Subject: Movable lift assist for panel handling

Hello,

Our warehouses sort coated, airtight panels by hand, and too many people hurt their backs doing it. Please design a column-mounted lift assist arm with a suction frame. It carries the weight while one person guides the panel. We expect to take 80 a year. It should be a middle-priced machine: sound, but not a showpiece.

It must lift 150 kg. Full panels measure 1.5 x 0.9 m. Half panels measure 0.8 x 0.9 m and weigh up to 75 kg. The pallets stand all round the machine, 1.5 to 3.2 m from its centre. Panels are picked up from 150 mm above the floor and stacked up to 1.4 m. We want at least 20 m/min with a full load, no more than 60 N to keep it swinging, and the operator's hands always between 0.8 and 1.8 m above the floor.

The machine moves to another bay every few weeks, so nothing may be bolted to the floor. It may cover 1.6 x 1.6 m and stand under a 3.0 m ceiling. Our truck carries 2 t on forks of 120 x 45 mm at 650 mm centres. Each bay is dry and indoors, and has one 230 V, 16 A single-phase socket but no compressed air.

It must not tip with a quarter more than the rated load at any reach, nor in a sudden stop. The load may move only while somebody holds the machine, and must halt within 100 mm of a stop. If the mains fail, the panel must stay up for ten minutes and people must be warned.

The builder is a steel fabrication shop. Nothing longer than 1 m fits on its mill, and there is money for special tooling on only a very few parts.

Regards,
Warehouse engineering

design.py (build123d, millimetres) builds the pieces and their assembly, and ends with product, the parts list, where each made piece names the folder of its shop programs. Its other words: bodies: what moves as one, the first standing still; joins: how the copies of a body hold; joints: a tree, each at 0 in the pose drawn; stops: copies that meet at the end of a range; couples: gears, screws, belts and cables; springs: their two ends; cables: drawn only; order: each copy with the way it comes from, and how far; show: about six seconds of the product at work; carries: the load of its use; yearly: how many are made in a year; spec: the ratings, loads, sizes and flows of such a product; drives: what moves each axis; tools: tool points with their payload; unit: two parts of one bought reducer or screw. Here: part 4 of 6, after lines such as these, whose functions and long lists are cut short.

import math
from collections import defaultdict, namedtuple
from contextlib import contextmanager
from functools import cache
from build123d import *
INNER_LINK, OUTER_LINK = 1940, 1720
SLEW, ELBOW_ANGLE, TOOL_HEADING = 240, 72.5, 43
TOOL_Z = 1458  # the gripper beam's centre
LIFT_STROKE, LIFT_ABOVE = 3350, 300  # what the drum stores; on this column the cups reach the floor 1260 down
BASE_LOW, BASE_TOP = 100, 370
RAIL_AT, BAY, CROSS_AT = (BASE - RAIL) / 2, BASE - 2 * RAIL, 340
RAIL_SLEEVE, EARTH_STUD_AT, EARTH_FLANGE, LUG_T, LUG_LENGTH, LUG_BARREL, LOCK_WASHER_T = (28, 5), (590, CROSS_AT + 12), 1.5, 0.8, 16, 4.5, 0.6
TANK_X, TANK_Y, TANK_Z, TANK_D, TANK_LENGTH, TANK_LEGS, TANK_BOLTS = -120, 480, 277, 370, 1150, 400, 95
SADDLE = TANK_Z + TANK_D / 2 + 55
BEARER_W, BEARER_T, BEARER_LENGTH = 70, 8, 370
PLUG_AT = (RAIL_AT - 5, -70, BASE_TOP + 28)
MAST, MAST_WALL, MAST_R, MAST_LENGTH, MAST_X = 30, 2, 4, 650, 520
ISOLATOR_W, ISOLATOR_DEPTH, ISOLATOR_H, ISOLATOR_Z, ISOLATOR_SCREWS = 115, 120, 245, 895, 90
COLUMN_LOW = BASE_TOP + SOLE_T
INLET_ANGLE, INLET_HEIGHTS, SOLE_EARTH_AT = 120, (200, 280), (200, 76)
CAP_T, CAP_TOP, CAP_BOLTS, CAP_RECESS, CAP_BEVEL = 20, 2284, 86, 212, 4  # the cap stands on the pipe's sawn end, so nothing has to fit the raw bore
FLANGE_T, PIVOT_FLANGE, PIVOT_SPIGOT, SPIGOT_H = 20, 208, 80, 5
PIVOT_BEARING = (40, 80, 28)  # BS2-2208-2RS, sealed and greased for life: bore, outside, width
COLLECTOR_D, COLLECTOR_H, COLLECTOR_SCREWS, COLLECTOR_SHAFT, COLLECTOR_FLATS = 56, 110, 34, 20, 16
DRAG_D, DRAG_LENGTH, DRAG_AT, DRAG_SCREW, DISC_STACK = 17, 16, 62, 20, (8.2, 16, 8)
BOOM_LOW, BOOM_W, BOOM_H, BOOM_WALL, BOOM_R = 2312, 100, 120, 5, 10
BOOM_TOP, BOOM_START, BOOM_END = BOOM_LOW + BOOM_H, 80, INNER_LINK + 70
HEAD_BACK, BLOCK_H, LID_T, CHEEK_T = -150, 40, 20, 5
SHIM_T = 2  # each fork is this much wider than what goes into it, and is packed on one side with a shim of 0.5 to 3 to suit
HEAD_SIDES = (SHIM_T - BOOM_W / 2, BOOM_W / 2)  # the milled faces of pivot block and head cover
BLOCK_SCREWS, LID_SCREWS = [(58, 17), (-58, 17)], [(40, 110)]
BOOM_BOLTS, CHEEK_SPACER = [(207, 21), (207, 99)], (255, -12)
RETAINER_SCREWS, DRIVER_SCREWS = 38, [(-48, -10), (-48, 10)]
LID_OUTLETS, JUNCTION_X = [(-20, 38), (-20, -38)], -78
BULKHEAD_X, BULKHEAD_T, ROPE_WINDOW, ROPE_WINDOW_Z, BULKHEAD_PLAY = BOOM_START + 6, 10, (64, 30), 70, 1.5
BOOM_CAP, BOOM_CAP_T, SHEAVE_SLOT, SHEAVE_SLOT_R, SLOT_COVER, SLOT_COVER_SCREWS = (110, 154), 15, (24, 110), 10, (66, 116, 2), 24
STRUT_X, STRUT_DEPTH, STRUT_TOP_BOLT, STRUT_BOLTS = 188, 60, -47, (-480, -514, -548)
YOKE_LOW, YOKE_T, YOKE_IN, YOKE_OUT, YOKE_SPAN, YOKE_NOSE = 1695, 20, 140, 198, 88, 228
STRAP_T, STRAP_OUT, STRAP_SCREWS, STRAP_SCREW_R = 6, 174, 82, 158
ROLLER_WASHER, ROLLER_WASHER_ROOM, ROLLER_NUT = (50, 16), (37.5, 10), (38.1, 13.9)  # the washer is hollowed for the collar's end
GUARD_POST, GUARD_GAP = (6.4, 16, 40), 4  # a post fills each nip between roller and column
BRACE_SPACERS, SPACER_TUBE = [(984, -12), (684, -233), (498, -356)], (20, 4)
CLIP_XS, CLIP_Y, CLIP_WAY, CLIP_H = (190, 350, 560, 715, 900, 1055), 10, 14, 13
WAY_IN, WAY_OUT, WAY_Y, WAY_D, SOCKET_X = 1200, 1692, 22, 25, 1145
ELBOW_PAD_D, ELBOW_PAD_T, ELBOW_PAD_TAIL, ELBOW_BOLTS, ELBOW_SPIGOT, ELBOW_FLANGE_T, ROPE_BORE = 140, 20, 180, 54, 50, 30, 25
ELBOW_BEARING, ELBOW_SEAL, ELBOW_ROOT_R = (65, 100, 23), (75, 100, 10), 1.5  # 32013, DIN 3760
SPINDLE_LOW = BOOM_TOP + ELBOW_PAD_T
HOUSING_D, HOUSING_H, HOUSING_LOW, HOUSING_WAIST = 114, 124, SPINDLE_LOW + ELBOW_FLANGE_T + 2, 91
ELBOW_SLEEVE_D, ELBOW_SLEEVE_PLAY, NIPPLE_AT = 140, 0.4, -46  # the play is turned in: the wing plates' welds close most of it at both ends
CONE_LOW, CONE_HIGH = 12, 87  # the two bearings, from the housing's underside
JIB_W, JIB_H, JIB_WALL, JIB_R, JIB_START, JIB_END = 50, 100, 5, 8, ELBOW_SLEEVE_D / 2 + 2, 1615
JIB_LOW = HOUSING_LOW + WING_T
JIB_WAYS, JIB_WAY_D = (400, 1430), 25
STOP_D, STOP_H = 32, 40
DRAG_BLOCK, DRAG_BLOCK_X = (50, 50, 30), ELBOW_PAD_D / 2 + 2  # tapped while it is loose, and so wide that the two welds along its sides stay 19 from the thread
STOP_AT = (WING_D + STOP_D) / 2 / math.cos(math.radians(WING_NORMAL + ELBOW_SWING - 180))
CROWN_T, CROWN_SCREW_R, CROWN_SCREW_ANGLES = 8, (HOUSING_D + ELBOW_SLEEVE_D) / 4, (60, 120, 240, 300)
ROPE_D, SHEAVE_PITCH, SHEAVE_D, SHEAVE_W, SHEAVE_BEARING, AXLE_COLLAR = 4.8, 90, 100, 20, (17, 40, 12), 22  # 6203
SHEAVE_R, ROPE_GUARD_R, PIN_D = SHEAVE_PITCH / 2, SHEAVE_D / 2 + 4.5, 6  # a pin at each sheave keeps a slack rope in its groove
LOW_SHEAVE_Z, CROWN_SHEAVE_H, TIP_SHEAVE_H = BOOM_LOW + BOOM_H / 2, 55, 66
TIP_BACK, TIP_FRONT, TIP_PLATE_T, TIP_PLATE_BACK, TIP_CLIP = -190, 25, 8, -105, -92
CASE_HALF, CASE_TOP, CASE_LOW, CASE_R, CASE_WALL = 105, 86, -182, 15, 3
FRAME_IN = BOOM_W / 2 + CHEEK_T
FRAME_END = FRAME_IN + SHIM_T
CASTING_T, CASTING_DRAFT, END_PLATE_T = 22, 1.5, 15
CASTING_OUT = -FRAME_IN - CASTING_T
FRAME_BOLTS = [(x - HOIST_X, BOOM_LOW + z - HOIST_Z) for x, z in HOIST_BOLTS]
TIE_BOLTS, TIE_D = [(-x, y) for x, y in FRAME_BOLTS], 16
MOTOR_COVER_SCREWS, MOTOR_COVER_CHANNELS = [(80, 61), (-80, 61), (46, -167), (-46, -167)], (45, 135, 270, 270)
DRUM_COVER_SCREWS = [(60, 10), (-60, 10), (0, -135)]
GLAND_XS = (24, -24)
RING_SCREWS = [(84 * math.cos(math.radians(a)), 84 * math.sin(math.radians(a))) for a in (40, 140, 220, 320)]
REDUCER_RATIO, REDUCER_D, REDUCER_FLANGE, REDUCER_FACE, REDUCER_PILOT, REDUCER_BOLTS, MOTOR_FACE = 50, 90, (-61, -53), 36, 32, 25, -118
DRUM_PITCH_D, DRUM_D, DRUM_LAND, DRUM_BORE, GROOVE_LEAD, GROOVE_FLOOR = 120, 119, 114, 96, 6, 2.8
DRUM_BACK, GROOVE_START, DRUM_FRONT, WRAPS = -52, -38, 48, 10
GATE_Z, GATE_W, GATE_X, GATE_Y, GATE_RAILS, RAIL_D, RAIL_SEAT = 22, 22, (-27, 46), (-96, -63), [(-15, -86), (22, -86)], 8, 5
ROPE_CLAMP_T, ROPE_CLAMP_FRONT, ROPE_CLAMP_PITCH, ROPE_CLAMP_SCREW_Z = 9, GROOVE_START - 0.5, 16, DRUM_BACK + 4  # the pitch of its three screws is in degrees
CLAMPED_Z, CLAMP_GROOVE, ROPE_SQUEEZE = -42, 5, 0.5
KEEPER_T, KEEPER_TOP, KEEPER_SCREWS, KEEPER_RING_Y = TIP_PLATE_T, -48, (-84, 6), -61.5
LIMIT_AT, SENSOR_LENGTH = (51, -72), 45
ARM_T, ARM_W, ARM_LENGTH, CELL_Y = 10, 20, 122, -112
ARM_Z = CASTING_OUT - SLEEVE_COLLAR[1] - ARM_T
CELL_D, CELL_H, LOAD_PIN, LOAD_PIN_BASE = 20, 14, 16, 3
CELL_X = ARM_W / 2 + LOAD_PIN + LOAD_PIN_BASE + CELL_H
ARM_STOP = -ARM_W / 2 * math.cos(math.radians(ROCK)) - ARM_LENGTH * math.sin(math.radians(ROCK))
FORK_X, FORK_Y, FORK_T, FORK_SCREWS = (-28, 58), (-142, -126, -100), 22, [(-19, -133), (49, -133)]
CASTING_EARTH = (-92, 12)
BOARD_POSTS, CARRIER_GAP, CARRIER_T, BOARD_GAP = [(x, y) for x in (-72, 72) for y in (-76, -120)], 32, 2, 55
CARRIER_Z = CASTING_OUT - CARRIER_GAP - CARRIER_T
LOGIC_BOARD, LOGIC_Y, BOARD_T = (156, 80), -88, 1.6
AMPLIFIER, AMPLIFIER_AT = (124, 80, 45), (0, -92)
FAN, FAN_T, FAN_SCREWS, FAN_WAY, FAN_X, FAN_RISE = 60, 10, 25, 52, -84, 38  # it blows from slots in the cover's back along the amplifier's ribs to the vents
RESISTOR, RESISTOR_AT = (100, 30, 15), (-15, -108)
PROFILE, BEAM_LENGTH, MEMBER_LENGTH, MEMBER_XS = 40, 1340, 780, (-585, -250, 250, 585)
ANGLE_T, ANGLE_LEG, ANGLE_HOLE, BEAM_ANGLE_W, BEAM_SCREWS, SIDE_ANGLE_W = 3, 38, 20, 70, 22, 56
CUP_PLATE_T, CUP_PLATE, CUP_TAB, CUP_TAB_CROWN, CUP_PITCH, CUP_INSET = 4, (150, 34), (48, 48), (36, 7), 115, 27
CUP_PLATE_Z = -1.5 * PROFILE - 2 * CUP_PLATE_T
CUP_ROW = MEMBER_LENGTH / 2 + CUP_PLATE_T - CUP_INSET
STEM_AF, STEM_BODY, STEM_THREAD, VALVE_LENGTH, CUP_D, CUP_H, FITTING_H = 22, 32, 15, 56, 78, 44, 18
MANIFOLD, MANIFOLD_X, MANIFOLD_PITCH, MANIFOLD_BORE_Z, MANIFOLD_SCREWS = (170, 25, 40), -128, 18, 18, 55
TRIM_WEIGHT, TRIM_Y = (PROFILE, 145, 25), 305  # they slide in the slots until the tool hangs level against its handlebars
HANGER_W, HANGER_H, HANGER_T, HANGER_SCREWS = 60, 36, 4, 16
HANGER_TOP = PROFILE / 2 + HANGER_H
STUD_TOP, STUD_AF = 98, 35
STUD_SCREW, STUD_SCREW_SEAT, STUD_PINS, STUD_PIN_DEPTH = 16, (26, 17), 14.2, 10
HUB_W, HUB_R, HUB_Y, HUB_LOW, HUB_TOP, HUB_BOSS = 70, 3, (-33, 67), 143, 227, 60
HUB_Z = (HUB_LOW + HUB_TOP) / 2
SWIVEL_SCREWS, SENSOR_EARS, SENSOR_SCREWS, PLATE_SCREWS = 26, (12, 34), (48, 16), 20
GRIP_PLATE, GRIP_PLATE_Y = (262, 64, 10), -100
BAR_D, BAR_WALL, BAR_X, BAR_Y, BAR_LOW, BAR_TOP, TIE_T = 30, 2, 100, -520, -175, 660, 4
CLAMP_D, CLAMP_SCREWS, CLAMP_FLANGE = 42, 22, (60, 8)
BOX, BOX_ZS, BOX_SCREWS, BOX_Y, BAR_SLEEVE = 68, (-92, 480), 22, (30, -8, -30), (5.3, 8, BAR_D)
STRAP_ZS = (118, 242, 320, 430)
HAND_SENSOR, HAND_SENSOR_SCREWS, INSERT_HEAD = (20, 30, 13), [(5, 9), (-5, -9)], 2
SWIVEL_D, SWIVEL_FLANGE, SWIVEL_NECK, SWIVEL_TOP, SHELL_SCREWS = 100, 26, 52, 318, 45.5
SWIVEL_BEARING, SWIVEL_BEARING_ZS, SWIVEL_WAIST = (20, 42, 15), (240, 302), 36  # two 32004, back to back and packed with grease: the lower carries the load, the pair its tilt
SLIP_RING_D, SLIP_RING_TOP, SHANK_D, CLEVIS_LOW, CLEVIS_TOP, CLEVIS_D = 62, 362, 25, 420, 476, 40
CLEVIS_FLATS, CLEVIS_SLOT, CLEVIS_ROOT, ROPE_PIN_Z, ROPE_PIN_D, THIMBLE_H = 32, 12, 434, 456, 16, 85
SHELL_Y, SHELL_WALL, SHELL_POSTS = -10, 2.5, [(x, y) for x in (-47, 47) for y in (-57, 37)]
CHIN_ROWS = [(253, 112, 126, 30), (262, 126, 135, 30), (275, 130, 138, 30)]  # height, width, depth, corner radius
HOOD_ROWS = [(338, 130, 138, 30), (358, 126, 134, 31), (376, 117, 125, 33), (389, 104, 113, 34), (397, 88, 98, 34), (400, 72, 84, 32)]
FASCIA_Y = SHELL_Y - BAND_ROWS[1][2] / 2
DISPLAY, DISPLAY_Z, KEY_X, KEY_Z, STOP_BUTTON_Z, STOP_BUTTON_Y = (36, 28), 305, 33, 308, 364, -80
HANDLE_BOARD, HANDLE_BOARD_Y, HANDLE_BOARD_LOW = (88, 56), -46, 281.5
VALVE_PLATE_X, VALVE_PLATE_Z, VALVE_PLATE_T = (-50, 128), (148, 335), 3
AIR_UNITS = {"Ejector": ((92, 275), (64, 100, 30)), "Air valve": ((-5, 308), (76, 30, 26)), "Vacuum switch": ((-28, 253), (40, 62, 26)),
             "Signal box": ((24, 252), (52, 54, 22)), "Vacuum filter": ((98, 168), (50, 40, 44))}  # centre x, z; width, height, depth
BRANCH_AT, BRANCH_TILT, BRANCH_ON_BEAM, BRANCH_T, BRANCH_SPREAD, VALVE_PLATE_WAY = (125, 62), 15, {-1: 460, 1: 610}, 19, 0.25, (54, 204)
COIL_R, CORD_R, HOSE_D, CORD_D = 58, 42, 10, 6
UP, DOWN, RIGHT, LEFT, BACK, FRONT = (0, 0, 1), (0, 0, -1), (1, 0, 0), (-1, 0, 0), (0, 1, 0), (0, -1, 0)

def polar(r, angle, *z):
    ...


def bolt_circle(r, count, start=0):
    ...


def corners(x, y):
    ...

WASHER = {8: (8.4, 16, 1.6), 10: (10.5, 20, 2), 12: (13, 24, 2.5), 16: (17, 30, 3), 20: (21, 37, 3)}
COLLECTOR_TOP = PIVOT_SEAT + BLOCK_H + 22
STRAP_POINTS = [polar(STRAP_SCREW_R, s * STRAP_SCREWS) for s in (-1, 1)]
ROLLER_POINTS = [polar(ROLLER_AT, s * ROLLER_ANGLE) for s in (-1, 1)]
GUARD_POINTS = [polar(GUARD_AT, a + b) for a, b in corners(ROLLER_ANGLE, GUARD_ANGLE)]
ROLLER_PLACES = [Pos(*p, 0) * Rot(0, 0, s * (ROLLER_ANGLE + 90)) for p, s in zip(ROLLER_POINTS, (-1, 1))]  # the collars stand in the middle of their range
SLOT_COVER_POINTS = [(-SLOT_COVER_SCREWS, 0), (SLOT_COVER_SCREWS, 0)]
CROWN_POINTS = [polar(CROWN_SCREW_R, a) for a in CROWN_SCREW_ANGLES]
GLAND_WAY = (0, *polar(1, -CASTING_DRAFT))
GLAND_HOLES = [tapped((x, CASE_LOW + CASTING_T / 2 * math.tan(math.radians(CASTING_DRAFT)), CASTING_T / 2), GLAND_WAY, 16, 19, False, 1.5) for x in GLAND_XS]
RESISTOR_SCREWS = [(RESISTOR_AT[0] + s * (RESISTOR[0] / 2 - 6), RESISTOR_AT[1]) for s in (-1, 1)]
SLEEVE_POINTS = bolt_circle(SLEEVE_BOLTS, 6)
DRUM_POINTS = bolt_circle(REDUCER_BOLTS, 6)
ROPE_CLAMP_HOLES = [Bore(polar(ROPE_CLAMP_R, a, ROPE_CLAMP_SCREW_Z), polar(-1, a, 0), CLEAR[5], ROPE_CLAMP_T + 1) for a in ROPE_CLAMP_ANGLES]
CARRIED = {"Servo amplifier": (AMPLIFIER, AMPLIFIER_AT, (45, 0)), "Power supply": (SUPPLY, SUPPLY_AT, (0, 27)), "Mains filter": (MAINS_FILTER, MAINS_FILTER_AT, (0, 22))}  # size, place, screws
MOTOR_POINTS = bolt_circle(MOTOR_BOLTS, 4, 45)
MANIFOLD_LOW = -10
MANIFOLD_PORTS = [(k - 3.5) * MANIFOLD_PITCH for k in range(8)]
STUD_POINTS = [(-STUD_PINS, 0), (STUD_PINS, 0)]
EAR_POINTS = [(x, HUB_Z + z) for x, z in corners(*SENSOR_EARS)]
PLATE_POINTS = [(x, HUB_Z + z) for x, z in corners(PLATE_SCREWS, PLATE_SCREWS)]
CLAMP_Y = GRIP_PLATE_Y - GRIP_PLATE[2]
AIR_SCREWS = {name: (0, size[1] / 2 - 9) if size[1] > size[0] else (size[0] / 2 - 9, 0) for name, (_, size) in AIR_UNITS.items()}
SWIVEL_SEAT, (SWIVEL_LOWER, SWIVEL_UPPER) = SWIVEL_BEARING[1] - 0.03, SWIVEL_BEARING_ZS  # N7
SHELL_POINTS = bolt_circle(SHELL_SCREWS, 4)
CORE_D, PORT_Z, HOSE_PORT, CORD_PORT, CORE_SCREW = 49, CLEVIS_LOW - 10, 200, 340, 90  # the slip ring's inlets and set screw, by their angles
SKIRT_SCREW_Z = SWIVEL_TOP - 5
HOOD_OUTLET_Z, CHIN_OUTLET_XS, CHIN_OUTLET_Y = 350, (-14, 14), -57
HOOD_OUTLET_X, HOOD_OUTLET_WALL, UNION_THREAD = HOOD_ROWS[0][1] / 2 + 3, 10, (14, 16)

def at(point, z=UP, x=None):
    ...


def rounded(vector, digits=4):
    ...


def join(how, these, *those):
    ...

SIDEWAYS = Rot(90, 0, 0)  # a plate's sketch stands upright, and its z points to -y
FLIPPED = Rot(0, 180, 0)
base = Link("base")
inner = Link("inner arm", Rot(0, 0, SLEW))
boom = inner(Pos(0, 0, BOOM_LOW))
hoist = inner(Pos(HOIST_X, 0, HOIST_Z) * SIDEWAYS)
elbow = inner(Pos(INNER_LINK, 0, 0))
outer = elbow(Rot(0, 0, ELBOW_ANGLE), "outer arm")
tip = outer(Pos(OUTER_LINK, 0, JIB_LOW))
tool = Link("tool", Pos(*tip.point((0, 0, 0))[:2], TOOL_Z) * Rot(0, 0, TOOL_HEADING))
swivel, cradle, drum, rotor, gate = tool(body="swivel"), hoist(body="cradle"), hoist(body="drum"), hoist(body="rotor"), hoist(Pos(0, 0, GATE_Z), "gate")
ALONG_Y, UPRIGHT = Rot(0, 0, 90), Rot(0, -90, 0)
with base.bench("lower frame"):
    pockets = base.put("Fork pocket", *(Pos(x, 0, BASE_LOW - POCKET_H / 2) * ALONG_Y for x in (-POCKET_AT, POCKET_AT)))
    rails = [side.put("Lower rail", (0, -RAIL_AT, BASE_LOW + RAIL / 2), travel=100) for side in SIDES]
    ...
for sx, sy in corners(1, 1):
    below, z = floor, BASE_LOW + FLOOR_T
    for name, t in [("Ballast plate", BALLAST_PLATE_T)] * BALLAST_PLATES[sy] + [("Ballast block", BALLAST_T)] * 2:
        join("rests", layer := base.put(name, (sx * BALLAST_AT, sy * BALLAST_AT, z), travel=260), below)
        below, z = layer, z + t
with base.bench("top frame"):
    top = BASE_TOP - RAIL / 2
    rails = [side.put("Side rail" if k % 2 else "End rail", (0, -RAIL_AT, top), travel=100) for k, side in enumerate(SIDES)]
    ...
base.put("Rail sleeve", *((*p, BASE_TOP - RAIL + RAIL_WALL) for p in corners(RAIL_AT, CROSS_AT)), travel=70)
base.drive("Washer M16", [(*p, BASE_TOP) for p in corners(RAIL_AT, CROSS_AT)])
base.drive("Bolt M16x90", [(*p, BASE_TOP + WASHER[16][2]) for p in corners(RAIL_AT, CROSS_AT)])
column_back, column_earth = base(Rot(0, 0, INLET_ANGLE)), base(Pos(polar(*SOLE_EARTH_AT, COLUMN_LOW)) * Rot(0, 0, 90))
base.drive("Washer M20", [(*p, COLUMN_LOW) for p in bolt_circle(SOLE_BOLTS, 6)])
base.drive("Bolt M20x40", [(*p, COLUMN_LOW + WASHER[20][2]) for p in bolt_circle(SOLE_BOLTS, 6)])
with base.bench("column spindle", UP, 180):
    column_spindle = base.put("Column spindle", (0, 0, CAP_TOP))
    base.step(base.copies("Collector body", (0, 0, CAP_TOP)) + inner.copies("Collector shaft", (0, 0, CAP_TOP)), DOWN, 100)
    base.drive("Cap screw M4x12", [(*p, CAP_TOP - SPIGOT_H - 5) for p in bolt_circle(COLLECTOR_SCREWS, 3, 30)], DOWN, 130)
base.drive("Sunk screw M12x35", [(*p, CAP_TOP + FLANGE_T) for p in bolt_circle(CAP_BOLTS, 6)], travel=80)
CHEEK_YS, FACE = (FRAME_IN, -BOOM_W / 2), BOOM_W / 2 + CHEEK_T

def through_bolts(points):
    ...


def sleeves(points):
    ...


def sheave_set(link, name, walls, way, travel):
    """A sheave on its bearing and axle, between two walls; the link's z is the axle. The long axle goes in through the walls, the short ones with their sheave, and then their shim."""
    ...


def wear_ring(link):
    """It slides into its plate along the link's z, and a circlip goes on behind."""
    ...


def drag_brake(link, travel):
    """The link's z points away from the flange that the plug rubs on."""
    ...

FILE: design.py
with inner.bench("inner arm", UP, 700):
    tube = boom.put("Boom", (0, 0, BOOM_H / 2))
    join("weld", boom.put("Bulkhead", at((BULKHEAD_X, 0, (BOOM_H - BULKHEAD_PLAY) / 2), RIGHT, BACK), way=LEFT), tube)
    boom_end = boom(at((BOOM_END, 0, BOOM_H / 2), RIGHT, BACK))
    join("weld", boom_end.put("Boom cap"), tube)
    join("weld", elbow.put("Elbow pad", (0, 0, BOOM_TOP)), tube)
    join("weld", down_tube := boom.put("Down tube", Pos(STRUT_X, 0, 0) * UPRIGHT, way=DOWN), tube)
    join("weld", inner.put("Roller yoke", (0, 0, YOKE_LOW), way=DOWN), down_tube)
    sleeves([*BOOM_BOLTS, *((STRUT_X, z) for z in (STRUT_TOP_BOLT, *STRUT_BOLTS))])
    for y, way in zip(CHEEK_YS, (BACK, FRONT)):  # bolts alone would not carry the side load: braces and cheeks are welded to the boom too
        for name in ("Brace", "Head cheek"):
            join("weld", boom.put(name, Pos(0, y, 0) * SIDEWAYS, way=way), tube)
    boom.put("Brace spacer", *(at((x, -BOOM_W / 2, z), BACK) for x, z in [*BRACE_SPACERS, CHEEK_SPACER]), way=DOWN, travel=120)
    through_bolts([*BRACE_SPACERS, *BOOM_BOLTS, CHEEK_SPACER, *((STRUT_X, z) for z in (STRUT_TOP_BOLT, *STRUT_BOLTS))])
    for name, place in zip(("far roller", "near roller"), ROLLER_PLACES):
        spot = Pos(0, 0, YOKE_LOW + YOKE_T) * place
        inner.step(inner.copies("Roller stud", spot) + inner(body=name).copies("Roller tyre", spot), travel=65)
    inner.drive("Roller washer", [(*p, YOKE_LOW) for p in ROLLER_POINTS], DOWN)
    inner.drive("Roller nut", [(*p, YOKE_LOW - ROLLER_WASHER[1]) for p in ROLLER_POINTS], DOWN)
    inner.drive("Guard post", [(*p, YOKE_LOW + YOKE_T) for p in GUARD_POINTS])
    inner.drive("Cap screw M6x50", [(*p, YOKE_LOW + YOKE_T + GUARD_POST[2]) for p in GUARD_POINTS])
    with boom.bench("pivot block", LEFT, 260):
        boom.put("Pivot block")
        inner_ring, _ = boom(body="base").bearing("Pivot bearing", (0, 0, 0), "inner arm", DOWN)  # the outer ring slides into its H7 seat, under the retainer
        join("press", inner_ring, column_spindle)
        boom.put("Bearing retainer", (0, 0, -3), way=DOWN)
        boom.drive("Button screw M5x10", [(*p, -3) for p in corners(RETAINER_SCREWS, RETAINER_SCREWS)], DOWN)
    boom.put("Block shim", Pos(0, HEAD_SIDES[0], 0) * SIDEWAYS, way=DOWN)
    for s in (-1, 1):
        boom.drive("Bolt M10x20", [(x, s * FACE, z) for x, z in BLOCK_SCREWS], (0, s, 0))
base.put("Pivot locknut", (0, 0, BOOM_LOW + PIVOT_BEARING[2]), travel=130)
boom.put("Collector driver", (0, 0, BLOCK_H), travel=120)
boom.drive("Button screw M5x10", [(*p, BLOCK_H + 3) for p in DRIVER_SCREWS], travel=120)
pivot_drag = drag_brake(inner(Pos(DRAG_AT, 0, CAP_TOP + FLANGE_T)), 160)
boom.put("Head cover", (0, 0, BOOM_H - LID_T))
boom.put("Cover shim", Pos(0, HEAD_SIDES[0], 0) * SIDEWAYS)
for s in (-1, 1):
    boom.drive("Bolt M10x20", [(x, s * FACE, z) for x, z in LID_SCREWS], (0, s, 0))
boom.drive("Gland", [(*p, BOOM_H) for p in LID_OUTLETS])
boom.drive("Blanking plug", [(DRAG_AT, 0, BOOM_H)])  # the key for the drag brake goes in here
boom.put("Junction box", (JUNCTION_X, 0, BOOM_H))
inner.put("Yoke strap", (0, 0, YOKE_LOW + YOKE_T), way=LEFT, travel=300)
inner.drive("Bolt M8x20", [(*p, YOKE_LOW + YOKE_T + STRAP_T) for p in STRAP_POINTS])
low_sheave = inner(Pos(INNER_LINK - SHEAVE_R, 0, LOW_SHEAVE_Z) * SIDEWAYS)
sheave_set(low_sheave, "inner sheave", tube, RIGHT, 200)
boom_end.put("Slot cover", (0, 0, BOOM_CAP_T))
boom_end.drive("Button screw M5x10", [(*p, BOOM_CAP_T + SLOT_COVER[2]) for p in SLOT_COVER_POINTS])
join("snap", boom.drive("Grommet", [(WAY_IN, WAY_Y, BOOM_H)]) + boom.drive("Grommet", [(WAY_OUT, WAY_Y, 0)], DOWN), tube)
boom.put("Cord plug", at((SOCKET_X, CLIP_Y + CLIP_WAY, BOOM_H), UP, LEFT))
boom.put("Cable clip", *((x, CLIP_Y, BOOM_H) for x in CLIP_XS))
boom.drive("Button screw M5x20", [(x, CLIP_Y, BOOM_H + CLIP_H) for x in CLIP_XS])

# ---- elbow and outer arm
elbow_spindle = elbow.put("Elbow spindle", (0, 0, SPINDLE_LOW))
elbow.drive("Sunk screw M12x45", [(*p, SPINDLE_LOW + ELBOW_FLANGE_T) for p in bolt_circle(ELBOW_BOLTS, 6, 30)], travel=160)
elbow_stop = elbow.put("Elbow stop", (-STOP_AT, 0, SPINDLE_LOW))
elbow.drive("Washer M16", [(-STOP_AT, 0, SPINDLE_LOW + STOP_H)])
elbow.drive("Bolt M16x60", [(-STOP_AT, 0, SPINDLE_LOW + STOP_H + WASHER[16][2])])
DRAG_Z = HOUSING_LOW - DRAG_BLOCK[2] / 2
with outer.bench("outer arm", UP, 190):
    jib = outer.put("Outer boom", (0, 0, JIB_LOW + JIB_H / 2))
    wings = outer.put("Wing plate", (0, 0, HOUSING_LOW), way=DOWN) + outer.put("Top wing plate", (0, 0, JIB_LOW + JIB_H))
    join("weld", wings, jib, elbow_sleeve := outer.put("Elbow sleeve", (0, 0, HOUSING_LOW), travel=150))
    join("weld", outer.put("Drag block", (DRAG_BLOCK_X, 0, DRAG_Z), way=DOWN), wings[:1])
    cheeks = tip.put("Tip cheek", Pos(0, JIB_W / 2 + CHEEK_T, 0) * SIDEWAYS, way=BACK) + tip.put("Tip cheek", Pos(0, -JIB_W / 2, 0) * SIDEWAYS, way=FRONT)
    join("weld", cheeks, jib, tip.put("Tip plate", (0, 0, -TIP_PLATE_T), way=DOWN))
    wear_ring(tip(at((0, 0, -TIP_PLATE_T), DOWN, RIGHT)))
    join("snap", outer.drive("Grommet", [(x, 0, JIB_LOW) for x in JIB_WAYS], DOWN), jib)
    join("glue", housing := outer.put("Elbow housing", (0, 0, HOUSING_LOW), travel=150), elbow_sleeve)
    inner_ring, outer_ring = elbow.bearing("Elbow bearing", (0, 0, HOUSING_LOW + CONE_LOW), "outer arm", DOWN)
    join("press", outer_ring + outer.put("Elbow seal", (0, 0, HOUSING_LOW + 1), way=DOWN), housing)
    join("press", inner_ring, elbow_spindle)
inner_ring, outer_ring = elbow.bearing("Elbow bearing", (0, 0, HOUSING_LOW + CONE_HIGH), "outer arm", UP, 70)
join("press", outer_ring, housing)
join("press", inner_ring, elbow_spindle)
elbow.put("Elbow locknut", (0, 0, HOUSING_LOW + CONE_HIGH + ELBOW_BEARING[2]))
tip.put("Cable clip", at((TIP_CLIP, 0, -TIP_PLATE_T), DOWN, RIGHT), way=DOWN)
tip.drive("Button screw M5x20", [(TIP_CLIP, 0, -TIP_PLATE_T - CLIP_H)], DOWN)
elbow_drag = drag_brake(outer(at((ELBOW_PAD_D / 2, 0, DRAG_Z), RIGHT)), 70)
crown = outer(Pos(0, 0, HOUSING_LOW + HOUSING_H + CROWN_T))
high_sheave, tip_sheave = crown(Pos(SHEAVE_R, 0, CROWN_SHEAVE_H) * SIDEWAYS), tip(Pos(-SHEAVE_R, 0, TIP_SHEAVE_H) * SIDEWAYS)
with outer.bench("crown"):
    plate = crown.put("Crown plate", (0, 0, -CROWN_T))
    join("weld", crown_cheeks := crown.put("Crown cheek", *(Pos(0, y, 0) * SIDEWAYS for y in (JIB_W / 2 + CHEEK_T, -JIB_W / 2))), plate)
crown.drive("Cap screw M6x30", [(*p, 0) for p in CROWN_POINTS])
crown.drive("Grease nipple", [(NIPPLE_AT, 0, 0)])
sheave_set(high_sheave, "elbow sheave", crown_cheeks, BACK, 120)
sheave_set(tip_sheave, "tip sheave", cheeks, BACK, 130)

# ---- hoist
rear, end_face = hoist(Pos(0, 0, CASTING_OUT)), FRAME_END + END_PLATE_T
with hoist.bench("hoist", LEFT, 150):
    rear.put("Centre casting")
    inner_ring, _ = cradle.bearing("Rocking bearing", (0, 0, CASTING_OUT), "inner arm", DOWN)  # the outer ring slides into its H7 seat, under the rocking ring
    rear.put("Rocking ring", (0, 0, -2), way=DOWN)
    rear.drive("Cap screw M4x10", [(*p, -2) for p in RING_SCREWS], DOWN)
    join("press", inner_ring, cradle.put("Drive sleeve", (0, 0, CASTING_OUT), way=DOWN))
    reducer_input, reducer_output = rotor.copies("Reducer input"), drum.copies("Reducer output")
    hoist.step(cradle.copies("Reducer housing") + reducer_input + reducer_output, UP, 100)
    reaction_arm = cradle.put("Reaction arm", (0, 0, ARM_Z), way=DOWN)
    cradle.drive("Cap screw M6x40", [(*p, ARM_Z) for p in SLEEVE_POINTS], DOWN)
    motor = hoist.step(cradle.copies("Motor case") + rotor.copies("Motor rotor"), DOWN)
    join("press", motor[1:], reducer_input)  # the shaft slides in and drives by its key
    cradle.drive("Cap screw M5x20", [(*p, MOTOR_FACE - 8) for p in MOTOR_POINTS], DOWN, 190)
    rope_drum = drum.put("Drum", travel=120)
    drum.drive("Cap screw M6x20", [(*p, DRUM_FRONT) for p in DRUM_POINTS])
    with gate.bench("gate", FRONT):
        shoe = gate.put("Gate shoe")
        join("press", follower := gate.put("Groove follower", at((0, GATE_Y[1], GROOVE_LEAD), BACK), way=BACK), shoe)
    hoist.put("Gate rail", *((*p, 0) for p in GATE_RAILS), travel=140)
    with gate.bench("gate keeper", RIGHT):
        gate.put("Gate keeper", at((GATE_X[1], 0, 0), RIGHT, DOWN))
        wear_ring(gate(at((GATE_X[1] + KEEPER_T, KEEPER_RING_Y, 0), RIGHT, BACK)))
    gate.drive("Cap screw M4x20", [(GATE_X[1] + KEEPER_T, KEEPER_SCREWS[0], s * KEEPER_SCREWS[1]) for s in (-1, 1)], RIGHT)
    hoist.put("Tie rod", *((*p, 0) for p in TIE_BOLTS), way=LEFT)
    rear.drive("Cap screw M8x35", [(*p, 0) for p in TIE_BOLTS], DOWN)
    with hoist.bench("end plate"):
        end_plate = hoist.put("End plate", (0, 0, FRAME_END))
        inner_ring, outer_ring = drum.bearing("Small bearing", (0, 0, FRAME_END), "inner arm", DOWN)
        join("press", outer_ring, end_plate)
        join("press", inner_ring, rope_drum)
        hoist.put("Braking resistor", (*RESISTOR_AT, end_face))
        hoist.drive("Cap screw M4x10", [(*p, end_face + 2) for p in RESISTOR_SCREWS])
    hoist.drive("Cap screw M8x30", [(*p, end_face) for p in TIE_BOLTS])
    GATE_RANGE = [-(LIFT_STROKE - LIFT_ABOVE) / (math.pi * DRUM_PITCH_D) * GROOVE_LEAD, LIFT_ABOVE / (math.pi * DRUM_PITCH_D) * GROOVE_LEAD]
    LIMIT_ZS = [round(GATE_Z + z + s * (GATE_W / 2 + 0.5), 1) for z, s in zip(GATE_RANGE, (-1, 1))]
    for z, nut_z, s in zip(LIMIT_ZS, (CASTING_OUT, end_face), (-1, 1)):
        hoist.put("Proximity switch", at((*LIMIT_AT, z), (0, 0, -s)), way=(0, 0, s), travel=70)
        hoist.drive("Thin nut M8x1", [(*LIMIT_AT, nut_z)], (0, 0, s))
    CELL_Z = ARM_Z + ARM_T / 2
    with hoist.bench("load cell", DOWN):
        fork = rear.put("Cell fork", (0, 0, -FORK_T))
        with hoist.bench("cell and pin", [(-12, 0, 0), (0, 60, 0)]):
            hoist.put("Load cell", at((CELL_X, CELL_Y, CELL_Z), LEFT))
            load_pin = hoist.put("Load pin", at((CELL_X - CELL_H, CELL_Y, CELL_Z), LEFT), way=LEFT, travel=30)
            slack_spring = hoist.put("Slack spring", at((ARM_W / 2 + LOAD_PIN, CELL_Y, CELL_Z), LEFT), way=LEFT, travel=30)
        hoist.put("Proximity switch", at((ARM_STOP - 0.5, CELL_Y, CELL_Z), RIGHT), way=LEFT)
        hoist.drive("Thin nut M8x1", [(FORK_X[0], CELL_Y, CELL_Z)], LEFT, 50)
    rear.drive("Cap screw M6x35", [(*p, -FORK_T) for p in FORK_SCREWS], DOWN)
    hoist_earth = rear(at((*CASTING_EARTH, 0), DOWN, BACK))
    for name, z in (("Lock washer", 0), ("Earth lug", LOCK_WASHER_T), ("Button screw M5x10", LUG_T + LOCK_WASHER_T)):
        hoist_earth.put(name, (0, 0, z), travel=30)
    rear.drive("Short standoff", [(*p, 0) for p in BOARD_POSTS], DOWN)
    with hoist.bench("carrier", FRONT, 130):
        carrier = hoist(at((FAN_X, AMPLIFIER_AT[1], CARRIER_Z + CARRIER_T), DOWN, BACK))
        carrier.put("Carrier")
        fan = carrier(at((0, 0, FAN_RISE), FRONT, RIGHT))
        fan.put("Fan")
        fan.drive("Button screw M4x10", [(*p, -CARRIER_T) for p in corners(FAN_SCREWS, FAN_SCREWS)], DOWN)
        for name, (_, (x, y), (dx, dy)) in CARRIED.items():
            hoist.put(name, Pos(x, y, CARRIER_Z) * FLIPPED, way=DOWN)
            hoist.drive("Cap screw M4x8", [(x + s * dx, y + s * dy, CARRIER_Z + CARRIER_T) for s in (-1, 1)])
    hoist.drive("Long standoff", [(*p, CARRIER_Z) for p in BOARD_POSTS], DOWN, 70)
    logic = hoist(Pos(0, LOGIC_Y, CARRIER_Z - BOARD_GAP) * FLIPPED)
    logic.put("Logic board", travel=150)
    hoist.drive("Cap screw M4x8", [(*p, CARRIER_Z - BOARD_GAP - BOARD_T) for p in BOARD_POSTS], DOWN)
rear.drive("Cap screw M10x40", [(*p, 0) for p in FRAME_BOLTS], DOWN)
boom.put("Hoist shim", Pos(0, -FACE, 0) * SIDEWAYS, travel=180)
hoist.drive("Cap screw M10x40", [(*p, end_face) for p in FRAME_BOLTS])
rear.drive("Long standoff", [(*p, 0) for p in MOTOR_COVER_SCREWS], DOWN, 230)
outward = tuple(-Vector(GLAND_WAY))
rear.put("Gland", *(at(hole.at, outward, RIGHT) for hole in GLAND_HOLES), way=outward)
drum.put("Rope clamp", way=BACK)  # once the rope is reeved; the jog buttons then wind it on
for hole in ROPE_CLAMP_HOLES:
    drum.drive("Cap screw M5x16", [hole.at], tuple(-Vector(hole.along)))
rear.put("Motor cover", FLIPPED, way=DOWN, travel=240)
rear.drive("Cap screw M4x12", [(*p, -BOARD_GAP - CASE_WALL) for p in MOTOR_COVER_SCREWS], DOWN, 190)
hoist.put("Drum cover", (0, 0, -FRAME_IN), travel=170)
hoist.drive("Cap screw M4x12", [(*p, end_face + CASE_WALL) for p in DRUM_COVER_SCREWS], travel=70)

# ---- compressor and switch box
tank = base(Pos(TANK_X, TANK_Y, BASE_TOP + BEARER_T))
tank.step([n for part in ("Compressor tank", "Compressor motor", "Compressor pump", "Belt guard", "Pressure switch", "Air regulator") for n in tank.copies(part)], UP, 700)
tank.drive("Bolt M8x12", [(*p, 4) for p in corners(TANK_LEGS, TANK_BOLTS)], travel=20)
isolator = base(Pos(MAST_X + (MAST + ISOLATOR_W) / 2, CROSS_AT, ISOLATOR_Z))
isolator.step([n for part in ("Switch box", "Switch knob", "Power socket") for n in isolator.copies(part)], RIGHT)
base.drive("Cap screw M6x12", [(MAST_X + MAST / 2 - MAST_WALL, CROSS_AT, ISOLATOR_Z + z) for z in (-ISOLATOR_SCREWS, ISOLATOR_SCREWS)], LEFT, 45)
join("press", base.put("Post plug", (MAST_X, CROSS_AT, BASE_TOP + MAST_LENGTH)), mast)
for point in (earth, column_earth):
    for name, z in (("Earth lug", 0), ("Lock washer", LUG_T), ("Nut M5", LUG_T + LOCK_WASHER_T)):
        point.put(name, (0, 0, EARTH_FLANGE + z), travel=20)
join("rests", base.put("Mains plug", at(PLUG_AT, BACK, RIGHT)), rails[1])

# ---- tool
HALF, MEMBER_Z = PROFILE / 2, -PROFILE
CUPS = [(x + s * CUP_PITCH / 2, end * CUP_ROW, s) for x in MEMBER_XS for end in (-1, 1) for s in (-1, 1)]
FITTING_Z, MANIFOLD_Y = CUP_PLATE_Z + STEM_THREAD, HALF + MANIFOLD[1] / 2
OUTER_XS = (MEMBER_XS[0], MEMBER_XS[-1])
BRANCHES = {(x, end): tool(at((math.copysign(BRANCH_ON_BEAM[end], x), 0, HALF + BRANCH_T / 2), (x, 0, 0), (0, end * x, 0)) if x in OUTER_XS else
                           at((x, end * BRANCH_AT[0], BRANCH_AT[1]), (0, end, math.tan(math.radians(BRANCH_TILT))), RIGHT)) for x in MEMBER_XS for end in (-1, 1)}
plate_back = tool(at((0, HUB_Y[1] + VALVE_PLATE_T, 0), BACK, LEFT))
HAND_SENSORS = {s: tool(at((s * (BAR_X - BAR_D / 2 - ANGLE_T), BAR_Y, BOX_ZS[1]), (-s, 0, 0), (0, s, 0))) for s in (-1, 1)}
BOXES = [tool(at((s * (BAR_X + BAR_D / 2 + BOX / 2), BAR_Y, z), FRONT, RIGHT if z > 0 else LEFT)) for s in (-1, 1) for z in BOX_ZS]

with tool.bench("tool", FRONT, 200):
    beam = tool.put("Gripper beam")
    front_xs = [x + s * BEAM_SCREWS for x in MEMBER_XS for s in (-1, 1)] + [-HANGER_SCREWS, HANGER_SCREWS]
    back_xs = [MANIFOLD_X - MANIFOLD_SCREWS, MANIFOLD_X + MANIFOLD_SCREWS, -HANGER_SCREWS, HANGER_SCREWS]
    tool.put("Slot nut", *(at((x, -HALF, 0), FRONT, RIGHT) for x in front_xs), *(at((x, HALF, 0), BACK, RIGHT) for x in back_xs),
             *(at((x + s * (HALF + ANGLE_HOLE), 0, -HALF), DOWN, RIGHT) for x in MEMBER_XS for s in (-1, 1)), way=RIGHT, travel=BEAM_LENGTH)
    for k, x in enumerate(MEMBER_XS):
        member = tool(Pos(x, 0, 0))
        with tool.bench(f"cross member {k + 1}", DOWN):
            member.put("Cross member", Pos(0, 0, MEMBER_Z) * ALONG_Y)
            member.put("Slot nut", at((0, -HALF - ANGLE_HOLE - 5, -HALF), UP, BACK), *(at((s * HALF, 0, MEMBER_Z), (s, 0, 0), BACK) for s in (-1, 1)), way=FRONT, travel=MEMBER_LENGTH / 2 + 30)
            member.put("Slot nut", at((0, TRIM_Y, -HALF), UP, BACK), way=BACK, travel=120)
            member.put("Trim weight", (0, TRIM_Y, -HALF))
            member.drive("Cap screw M8x35", [(0, TRIM_Y, TRIM_WEIGHT[2] - HALF)])
            for end in (-1, 1):
                y = end * (MEMBER_LENGTH / 2 + CUP_PLATE_T)
                member.put("Cup bracket", Pos(0, y, CUP_PLATE_Z) * Rot(0, 0, 90 + 90 * end), way=(0, end, 0))
                member.drive("Button screw M8x20", [(0, y, MEMBER_Z)], (0, end, 0))
        member.put("Beam angle", Pos(0, -HALF, -HALF) * Rot(0, 0, 180))
        member.drive("Button screw M8x14", [(s * BEAM_SCREWS, -HALF - ANGLE_T, 0) for s in (-1, 1)], FRONT)
        member.drive("Button screw M8x14", [(0, -HALF - ANGLE_HOLE - 5, ANGLE_T - HALF)])
        for s in (-1, 1):
            member.put("Side angle", at((s * HALF, 0, -HALF), DOWN, (0, s, 0)), way=DOWN)
            member.drive("Button screw M8x14", [(s * (HALF + ANGLE_T), 0, MEMBER_Z)], (s, 0, 0))
            member.drive("Button screw M8x14", [(s * (HALF + ANGLE_HOLE), 0, -HALF - ANGLE_T)], DOWN)
    tool.put("Cup stem", *((x, y, CUP_PLATE_Z) for x, y, _ in CUPS), way=DOWN)
    tool.drive("Thin nut M16x1.5", [(x, y, CUP_PLATE_Z + CUP_PLATE_T) for x, y, _ in CUPS])
    tool.drive("Hose fitting", [(x, y, FITTING_Z) for x, y, _ in CUPS])
    for x, y, s in CUPS:
        spot = Pos(x, y, CUP_PLATE_Z - STEM_BODY) * Rot(0, 0, 90 - 90 * s)
        tool.step(tool.copies("Cup valve", spot) + tool.copies("Valve lever", spot), DOWN)
    tool.put("Suction cup", *((x, y, CUP_PLATE_Z - STEM_BODY - VALVE_LENGTH) for x, y, _ in CUPS), way=DOWN)
    with tool.bench("manifold", BACK):
        tool.put("Manifold", (MANIFOLD_X, MANIFOLD_Y, 0))
        tool.drive("Hose fitting", [(MANIFOLD_X + x, MANIFOLD_Y, MANIFOLD_LOW + MANIFOLD[2]) for x in MANIFOLD_PORTS])
        tool.drive("Feed fitting", [(MANIFOLD_X - MANIFOLD[0] / 2, MANIFOLD_Y, MANIFOLD_BORE_Z)], LEFT)
        tool.drive("Port plug", [(MANIFOLD_X + MANIFOLD[0] / 2, MANIFOLD_Y, MANIFOLD_BORE_Z)], RIGHT)
    tool.drive("Cap screw M8x35", [(x, HALF + MANIFOLD[1], 0) for x in back_xs[:2]], BACK)
    with tool.bench("control head"):
        tool.put("Hub")
        tool.put("Swivel pilot")
        with tool.bench("swivel", UP, 90):
            swivel_housing = tool.put("Swivel housing")
            rings = [swivel.bearing("Swivel bearing", (0, 0, z), "tool", way) for z, way in zip(SWIVEL_BEARING_ZS, (DOWN, UP))]
            tool.step(tool.copies("Slip ring case") + swivel.copies("Slip ring core"))
            clevis = swivel.put("Clevis spindle", travel=210)
            for inner_ring, outer_ring in rings:
                join("press", inner_ring, clevis)
                join("press", outer_ring, swivel_housing)
            swivel.put("Swivel locknut", (0, 0, SWIVEL_LOWER - 6), way=DOWN)
            tool.drive("Set screw M4x5", [(0, SWIVEL_NECK / 2 + 5, SKIRT_SCREW_Z)], BACK)
            swivel.drive("Set screw M4x12", [polar(SHANK_D / 2 + 12, CORE_SCREW, PORT_Z)], polar(1, CORE_SCREW, 0))
        tool.drive("Cap screw M6x100", [(*p, HUB_LOW) for p in corners(SWIVEL_SCREWS, SWIVEL_SCREWS)], DOWN, 160)
        with tool.bench("head chin", UP, 240):
            join("snap", tool.put("Head chin"), tool.drive("Cord grommet", [(x, CHIN_OUTLET_Y, CHIN_ROWS[0][0]) for x in CHIN_OUTLET_XS], DOWN))
        tool.drive("Button screw M4x10", [(*p, CHIN_ROWS[0][0] + 3) for p in SHELL_POINTS])
        with tool.bench("head band", UP, 220):
            band = tool.put("Head band")
            join("glue", tool.put("Display", at((0, FASCIA_Y, DISPLAY_Z), FRONT, RIGHT), way=FRONT), band)
            tool.drive("Menu key", [(s * KEY_X, FASCIA_Y, KEY_Z) for s in (-1, 1)], FRONT)
            tool.drive("Key nut", [(s * KEY_X, SHELL_Y - CHIN_ROWS[-1][2] / 2 + SHELL_WALL, KEY_Z) for s in (-1, 1)], [(0, 14, 0), (0, 0, 60)])
            handle_board = tool(at((0, HANDLE_BOARD_Y, HANDLE_BOARD_LOW + HANDLE_BOARD[1] / 2), FRONT, RIGHT))
            handle_board.put("Handle board", way=BACK, travel=70)
        with tool.bench("head hood", UP, 150):
            join("press", tool.put("Head hood"), tool.drive("Insert M4x8", [(*p, HOOD_ROWS[0][0]) for p in SHELL_POSTS], DOWN))  # the knurled inserts are melted in
            spot = at((0, STOP_BUTTON_Y, STOP_BUTTON_Z), FRONT)
            tool.step(tool.copies("Stop button", spot) + tool.copies("Stop collar", spot), FRONT)
            tool.drive("Stop nut", [(0, STOP_BUTTON_Y + 4, STOP_BUTTON_Z)], [(0, 40, 0), (0, 0, -60)])
            tool.drive("Air outlet", [(HOOD_OUTLET_X, 0, HOOD_OUTLET_Z)], RIGHT)
            tool.drive("Outlet nut", [(HOOD_OUTLET_X - HOOD_OUTLET_WALL, 0, HOOD_OUTLET_Z)], [(-20, 0, 0), (0, 0, -40)])
        tool.drive("Cap screw M4x80", [(*p, CHIN_ROWS[0][0] + 13) for p in SHELL_POSTS], DOWN, 180)
        for name, angle in (("Hose elbow", HOSE_PORT), ("Cord plug", CORD_PORT)):
            swivel.put(name, at(polar(CORE_D / 2, angle, PORT_Z), polar(1, angle, 0), polar(1, angle + 90, 0)), way=polar(1, angle, 0))
        tool.put("Force sensor", at((0, HUB_Y[0], HUB_Z), FRONT, RIGHT), way=FRONT)
        tool.drive("Cap screw M6x16", [(x, HUB_Y[0] - 8, z) for x, z in EAR_POINTS], FRONT, 80)
        stud = tool.put("Tool stud", way=DOWN)
        join("press", tool.put("Spring pin", *((*p, (HANGER_TOP + STUD_TOP) / 2) for p in STUD_POINTS), way=DOWN, travel=70), stud)
        with tool.bench("hanger", DOWN):
            hanger = tool.put("Hanger block", (0, 0, HALF))
            for y, way in ((-HALF, FRONT), (HALF + SHIM_T + HANGER_T, BACK)):
                join("weld", tool.put("Hanger plate", Pos(0, y, 0) * SIDEWAYS, way=way), hanger)
        tool.drive("Cap screw M16x90", [(0, 0, HALF + STUD_SCREW_SEAT[1])], DOWN, 150)
    tool.put("Hanger shim", Pos(0, HALF + SHIM_T, 0) * SIDEWAYS, way=DOWN)
    tool.drive("Button screw M8x14", [(x, -HALF - HANGER_T, 0) for x in back_xs[2:]], FRONT)
    tool.drive("Button screw M8x16", [(x, HALF + SHIM_T + HANGER_T, 0) for x in back_xs[2:]], BACK)
    tool.put("Grip plate", at((0, GRIP_PLATE_Y, HUB_Z), FRONT, RIGHT), way=FRONT)
    tool.drive("Button screw M6x20", [(x, CLAMP_Y, HUB_Z + z) for x, z in corners(*SENSOR_SCREWS)], FRONT)
    for s in (-1, 1):
        x = s * BAR_X
        flange = tool.put("Flange clamp", at((x, CLAMP_Y, HUB_Z), FRONT, RIGHT), way=FRONT)
        tool.drive("Button screw M6x16", [(x + dx, CLAMP_Y - CLAMP_FLANGE[1], HUB_Z + z) for dx, z in corners(CLAMP_SCREWS, CLAMP_SCREWS)], FRONT)
        join("clamp", flange, reach := tool.put("Reach tube", at((x, CLAMP_Y - 3, HUB_Z), FRONT), way=FRONT))
        tee = tool.put("Tee clamp", (x, BAR_Y, HUB_Z), way=FRONT)
        join("clamp", tee, reach, bar := tool.put("Handlebar", (x, BAR_Y, BAR_LOW), travel=420))
        join("press", tool.drive("Tube insert", [(x, BAR_Y, BAR_TOP)]) + tool.drive("Tube insert", [(x, BAR_Y, BAR_LOW)], DOWN), bar)
        join("tie", tool.put("Cable strap", *((x, BAR_Y, z) for z in STRAP_ZS), in_place="wound"), bar)
        for box, z in zip(BOXES[s + 1:s + 3], BOX_ZS):
            tool.drive("Bar sleeve", [(x - s * BAR_D / 2, BAR_Y, z + dz) for dz in (-BOX_SCREWS, BOX_SCREWS)], (s, 0, 0))
            with tool.bench(f"button box {s + 2}{int(z > 0)}", (s, 0, 0)):
                box.step(box.copies("Button box") + box.copies("Button box lid") + box.copies("Red button" if s < 0 else "Green button"))
                box.drive("Gland", [(0, -BOX / 2, -14)], FRONT)
            tool.put("Box strip", at((x - s * BAR_D / 2, BAR_Y, z), (-s, 0, 0), BACK), way=(-s, 0, 0))
            tool.drive("Button screw M5x40", [(x - s * (BAR_D / 2 + ANGLE_T), BAR_Y, z + dz) for dz in (-BOX_SCREWS, BOX_SCREWS)], (-s, 0, 0))
        HAND_SENSORS[s].put("Hand sensor", travel=30)
        HAND_SENSORS[s].drive("Cap screw M3x16", [(*p, HAND_SENSOR[2]) for p in HAND_SENSOR_SCREWS])
    for z, way in ((BAR_TOP, UP), (BAR_LOW, DOWN)):
        tool.put("Bar tie", at((0, BAR_Y, z), way, RIGHT), way=way)
        tool.drive("Button screw M8x20", [(x, BAR_Y, z + way[2] * TIE_T) for x in (-BAR_X, BAR_X)], way)
    with tool.bench("valve plate", BACK):
        join("snap", tool.put("Valve plate", Pos(0, HUB_Y[1] + VALVE_PLATE_T, 0) * SIDEWAYS), plate_back.drive("Grommet", [(-VALVE_PLATE_WAY[0], VALVE_PLATE_WAY[1], 0)]))
        for name, ((x, z), _) in AIR_UNITS.items():
            parts = [name, *{"Ejector": ["Vacuum gauge"], "Vacuum switch": ["Vacuum alarm"], "Vacuum filter": ["Filter bowl"]}.get(name, [])]
            plate_back.step([n for part in parts for n in plate_back.copies(part, (-x, z, 0))])
            tool.drive("Button screw M4x10", [(x + s * AIR_SCREWS[name][0], HUB_Y[1], z + s * AIR_SCREWS[name][1]) for s in (-1, 1)], FRONT)
    tool.drive("Button screw M6x16", [(x, HUB_Y[1] + VALVE_PLATE_T, z) for x, z in PLATE_POINTS], BACK)
thimble = swivel.put("Thimble", (0, 0, ROPE_PIN_Z))
swivel.put("Coil bracket", (0, CLEVIS_FLATS / 2, CLEVIS_LOW + 2), way=BACK)
join("linked", thimble, swivel.drive("Rope pin", [(0, CLEVIS_FLATS / 2 + ANGLE_T, ROPE_PIN_Z)], BACK, 70))
swivel.drive("Washer M12", [(0, -CLEVIS_FLATS / 2, ROPE_PIN_Z)], FRONT)
swivel.drive("Lock nut M12", [(0, -CLEVIS_FLATS / 2 - WASHER[12][2], ROPE_PIN_Z)], FRONT)
for (x, _), branch in BRANCHES.items():  # every branch is held by its three hoses; the outer four also lie on the beam
    join("rests", tool.step(branch.copies("Hose branch")), beam if x in OUTER_XS else [])


# ================================================================ rope, cables and hoses
STEEL, GREY, DARK, BLACK, EARTH, BLUE, SKY = "steel", "light grey rubber", "#3a3a38 rubber", "black rubber", "#8fb818 plastic", "#1246c8 plastic", "#2d8fd8 plastic"
cables = []


def cable(d, finish, *points):
    cables.append({"d": d, "finish": finish, "through": [p for k, p in enumerate(points) if not k or math.dist(p[1], points[k - 1][1]) > 0.5]})


def route(r, *legs):
    """Straight runs through the corners of each (link, corner, ...), rounded to r or to what the runs allow."""
    owners, spots = zip(*((link.body, Vector(link.point(p))) for link, *points in legs for p in points))
    runs = [b - a for a, b in zip(spots, spots[1:])]
    cuts = [0, *(r * math.tan(math.radians(a.get_angle(b)) / 2) for a, b in zip(runs, runs[1:])), 0]
    room = [min(1, run.length / (a + b or 1)) for run, a, b in zip(runs, cuts, cuts[1:])]
    points = [(owners[0], spots[0], runs[0])]
    for k in range(1, len(runs)):
        cut, a, b = cuts[k] * min(room[k - 1:k + 1]), runs[k - 1].normalized(), runs[k].normalized()
        crest = spots[k] + (b - a) * (cut / (2 + (a + b).length))
        points += [(owners[k], spots[k] - a * cut, a), *[(owners[k], crest, a + b)] * (a.get_angle(b) > 45), (owners[k], spots[k] + b * cut, b)]
    return [[body, rounded(p, 2), rounded(way.normalized())] for body, p, way in [*points, (owners[-1], spots[-1], runs[-1])]]


def lead(d, finish, link, *corners, r=None):
    cable(d, finish, *route(r or 6 * d, (link, *corners)))


def helix(link, r, angle, z, rises, sweep=360, steps=8):
    """A coil about the link's z, from an angle and a height, with one rise for each turn."""
    points = []
    for rise in [rise for rise in rises for _ in range(steps)] + [0]:
        points.append(link.on(polar(r, angle, z), polar(math.radians(sweep) * r, angle + 90, rise)))
        angle, z = angle + sweep / steps, z + rise / steps
    return points


def wrap(link, angles, sense):
    return [link.on(polar(SHEAVE_R, a, 0), polar(1, a + 90 * sense, 0)) for a in angles]


# ---- rope
CLAMPED_ARC, FIRST_WRAP_Z = 4 * ROPE_CLAMP_PITCH, GATE_Z - WRAPS * GROOVE_LEAD
cable(ROPE_D, STEEL, *helix(drum, (DRUM_LAND + ROPE_D - ROPE_SQUEEZE) / 2, 90 - CLAMPED_ARC / 2, CLAMPED_Z, [0], CLAMPED_ARC, 2),
      *helix(drum, DRUM_PITCH_D / 2, 90 + CLAMPED_ARC / 2, CLAMPED_Z, [FIRST_WRAP_Z - CLAMPED_Z], 180 - CLAMPED_ARC / 2, 4)[1:-1], *helix(drum, DRUM_PITCH_D / 2, -90, FIRST_WRAP_Z, [GROOVE_LEAD] * WRAPS))
cable(ROPE_D, STEEL, gate.on((0, -DRUM_PITCH_D / 2, 0), RIGHT), gate.on((GATE_X[1] + KEEPER_T + 4, KEEPER_RING_Y, 0), polar(1, -2, 0)),
      *wrap(low_sheave, (270, 315, 360), 1), *wrap(high_sheave, (180, 133, 86), -1), *wrap(tip_sheave, (86, 43, 0), -1), tip.on((0, 0, -TIP_PLATE_T - 3), DOWN), swivel.on((0, 0, ROPE_PIN_Z + THIMBLE_H), DOWN))

# ---- on the base
MAINS_D, LYING = 7, BASE_TOP + 7
SPARE_LOOPS = [(310, 620, -340, 200, 0), (325, 605, -310, 150, 25), (295, 615, -360, 120, 40), (300, 590, -280, 180, 70), (250, 560, -260, 60, 150),
               (320, 610, -330, 90, 50), (215, 520, -220, 40, 235), (280, 600, -300, 140, 100), (230, 500, -250, 20, 195)]  # left, right, front, back, rise toward the column
spare = [p for k, (left, right, front, back, rise) in enumerate(SPARE_LOOPS) for p in
         ((right, back, LYING + 6 * k), (left, back, LYING + 25 + rise), (left, front, LYING + 25 + rise), (right, front, LYING + 6 * k))]
cable(10, DARK, *route(220, (isolator, (34, 25, -ISOLATOR_H / 2 - 22), (34, 25, -330)), (base, (622, 310, LYING + 20), *spare, (560, 100, LYING + 70), (360, 100, LYING + 80), (360, -290, LYING + 70), (PLUG_AT[0], -290, PLUG_AT[2]), (PLUG_AT[0], PLUG_AT[1] + 20, PLUG_AT[2]))))
PORT_TOP = TANK_Z + TANK_D / 2 + 25
cable(MAINS_D, BLACK, *route(60, (isolator, (0, -92, -245), (0, -92, -370), (-105, -60, -370)), (tank, (585, -185, TANK_Z), (560, -110, PORT_TOP + 130), (500, 0, PORT_TOP + 110), (466, 0, PORT_TOP + 110))))
lead(MAINS_D, BLACK, tank, (405, 0, PORT_TOP + 70), (405, 0, PORT_TOP - 5), (300, -60, PORT_TOP - 5), (290, -30, SADDLE + 178), (210, -20, SADDLE + 178))
INLETS = [[polar(r, INLET_ANGLE, COLUMN_LOW + z) for r in (245, 50)] for z in INLET_HEIGHTS]
COLLECTOR_LOW = CAP_TOP - SPIGOT_H - COLLECTOR_H
cable(MAINS_D, BLACK, *route(50, (isolator, (0, 25, -ISOLATOR_H / 2 - 22), (0, 25, -400)), (base, (560, 300, LYING + 10), (330, 335, LYING + 10), (-170, 335, LYING + 10), (-170, 270, 470), INLETS[0][0],
                                                                                          polar(-20, INLET_ANGLE, INLETS[0][1][2]), (14, 0, COLLECTOR_LOW - 150), (14, 0, COLLECTOR_LOW))))
cable(HOSE_D, SKY, *route(60, (tank, (-450, -40, PORT_TOP + 62), (-450, -230, PORT_TOP + 62), (-450, -230, 130), (-200, -230, 130)), (base, *INLETS[1], (-14, 0, COLLECTOR_LOW - 150), (-14, 0, COLLECTOR_LOW))))
cable(3, EARTH, *route(18, (base, (MAST_X + 28, EARTH_STUD_AT[1], ISOLATOR_Z - ISOLATOR_H / 2)), (earth, (42, 0, EARTH_FLANGE + LUG_BARREL / 2), (LUG_LENGTH, 0, EARTH_FLANGE + LUG_BARREL / 2))))
cable(3, EARTH, *route(18, (base, (MAST_X + 28, CROSS_AT - 40, ISOLATOR_Z - ISOLATOR_H / 2), (MAST_X + 28, CROSS_AT - 40, 440), (300, 280, COLUMN_LOW + 8)),
                       (column_earth, (85, 0, EARTH_FLANGE + LUG_BARREL / 2), (LUG_LENGTH, 0, EARTH_FLANGE + LUG_BARREL / 2))))

# ---- along the arms, and the coils round the rope
PORT_HEIGHT, LOOP_H, SIGNAL_D = CAP_TOP + COLLECTOR_TOP - BOOM_LOW - 8, 95, CORD_D
ON_BOOM, HOSE_ON_BOOM, SIGNAL_Y, PLUG_H = BOOM_H + SIGNAL_D / 2, BOOM_H + HOSE_D / 2, CLIP_Y + CLIP_WAY, BOOM_H + CORD_R - CORE_D / 2


def from_collector(x, y):
    """Sideways out of the shaft, under the rope's sweep, and up beside it."""
    return polar(COLLECTOR_SHAFT / 2, math.degrees(math.atan2(y, x)), PORT_HEIGHT), (x, y, PORT_HEIGHT), (x, y, BOOM_H + 60)


def coil(r, port, open_turns, closed_turns, d, last):
    """From under the arm's tip to the slip ring: the turns close up toward the bottom."""
    top, closed = JIB_LOW - TOOL_Z - 70, [-(d + 1)] * closed_turns + [-last]
    spread = [min(k + 2, 6) for k in range(open_turns)][::-1]
    rises = [-(top - PORT_Z + sum(closed)) * share / sum(spread) for share in spread] + closed
    start = SLEW + ELBOW_ANGLE + 90 - TOOL_HEADING
    points = helix(swivel, r, start, top, rises, -360 - (start - port - math.degrees(16 / r)) % 360 / len(rises), 6)
    return [["outer arm", *p[1:]] for p in points[:6]] + points[6:-1] + [swivel.on(Vector(polar(r, port, PORT_Z)) + Vector(polar(16, port + 90, 0)), polar(1, port - 80, 0))]


def along_arms(side, d, r, *start):
    """On from some corners on the boom, through both arms to the tip's clip, with a loop for the elbow's whole swing; the hose keeps to side -1, the signal cable to side 1."""
    off, y, sag = side * (10 - d / 2), side * CLIP_WAY, 176 - 6 * side
    leaves, enters = (WAY_OUT, WAY_Y + off, -10), (JIB_WAYS[0], off, JIB_LOW - 10)
    return [*route(r, (boom, *start, (*leaves[:2], 50), leaves)),
            *route(130, (boom, leaves, (*leaves[:2], -sag)), (elbow, (-20, 225, BOOM_LOW - sag - 20)), (outer, (*enters[:2], BOOM_LOW - sag + 60), enters)),
            *route(r, (outer, enters, (*enters[:2], JIB_LOW + 55), (JIB_WAYS[1], off, JIB_LOW + 55), (JIB_WAYS[1], off, JIB_LOW - 62), (JIB_WAYS[1] + 75, -y, JIB_LOW - 62)),
                   (tip, (TIP_CLIP - 35, -y, -TIP_PLATE_T - d / 2), (TIP_CLIP + 7, -y, -TIP_PLATE_T - d / 2)))]


GLAND_Z = CASTING_OUT + CASTING_T / 2
cable(MAINS_D, GREY, *route(26, (boom, *from_collector(*LID_OUTLETS[0]), (-47, 64, BOOM_H + 54))),
      *route(45, (boom, (-47, 64, BOOM_H + 54), (-85, 100, BOOM_H + 42)), (hoist, (122, -150, -118), (60, -262, -100), (GLAND_XS[1], -262, GLAND_Z + 2), (GLAND_XS[1], -148, GLAND_Z - 1), (-42, -150, -105),
                             (-88, -135, -100), (-92, -57, -104), (-73, -45, -130), (-73, -27, -130))))
cable(HOSE_D, BLUE, *route(35, (boom, *from_collector(*LID_OUTLETS[1]), (26, -34, BOOM_H + 60))),
      *along_arms(-1, HOSE_D, 38, (26, -34, BOOM_H + 60), (57, -31, BOOM_H + 60), (130, CLIP_Y - CLIP_WAY, HOSE_ON_BOOM), (WAY_IN - 115, CLIP_Y - CLIP_WAY, HOSE_ON_BOOM),
                  (WAY_IN - 60, 2, BOOM_H + 23), (WAY_IN - 15, WAY_Y - 6, BOOM_H + 23), (WAY_IN + 10, WAY_Y + 4, BOOM_H - 20), (WAY_IN + 55, WAY_Y + 4, 72), (WAY_IN + 150, WAY_Y - 5, 50)), *coil(COIL_R, HOSE_PORT, 11, 10, HOSE_D, 33))
loops = [p for a, b in zip(CLIP_XS[::2], CLIP_XS[1::2]) for p in ((a + 36, ON_BOOM), (a + 46, ON_BOOM + LOOP_H), (b - 46, ON_BOOM + LOOP_H), (b - 36, ON_BOOM))]
lead(SIGNAL_D, GREY, boom, (JUNCTION_X + 36, 0, BOOM_H + 30), (5, 0, BOOM_H + 30), (70, SIGNAL_Y + 4, ON_BOOM + 3), (130, SIGNAL_Y, ON_BOOM), *((x, SIGNAL_Y, z) for x, z in loops),
     (CLIP_XS[-1] + 22, SIGNAL_Y, ON_BOOM), (SOCKET_X - 36, SIGNAL_Y, PLUG_H), (SOCKET_X - 16, SIGNAL_Y, PLUG_H), r=33)
cable(SIGNAL_D, BLACK, *along_arms(1, SIGNAL_D, 40, (SOCKET_X, SIGNAL_Y, BOOM_H - 6), (SOCKET_X, SIGNAL_Y, 50), (WAY_IN, WAY_Y + 7, 50)), *coil(CORD_R, CORD_PORT, 14, 8, CORD_D, 27))
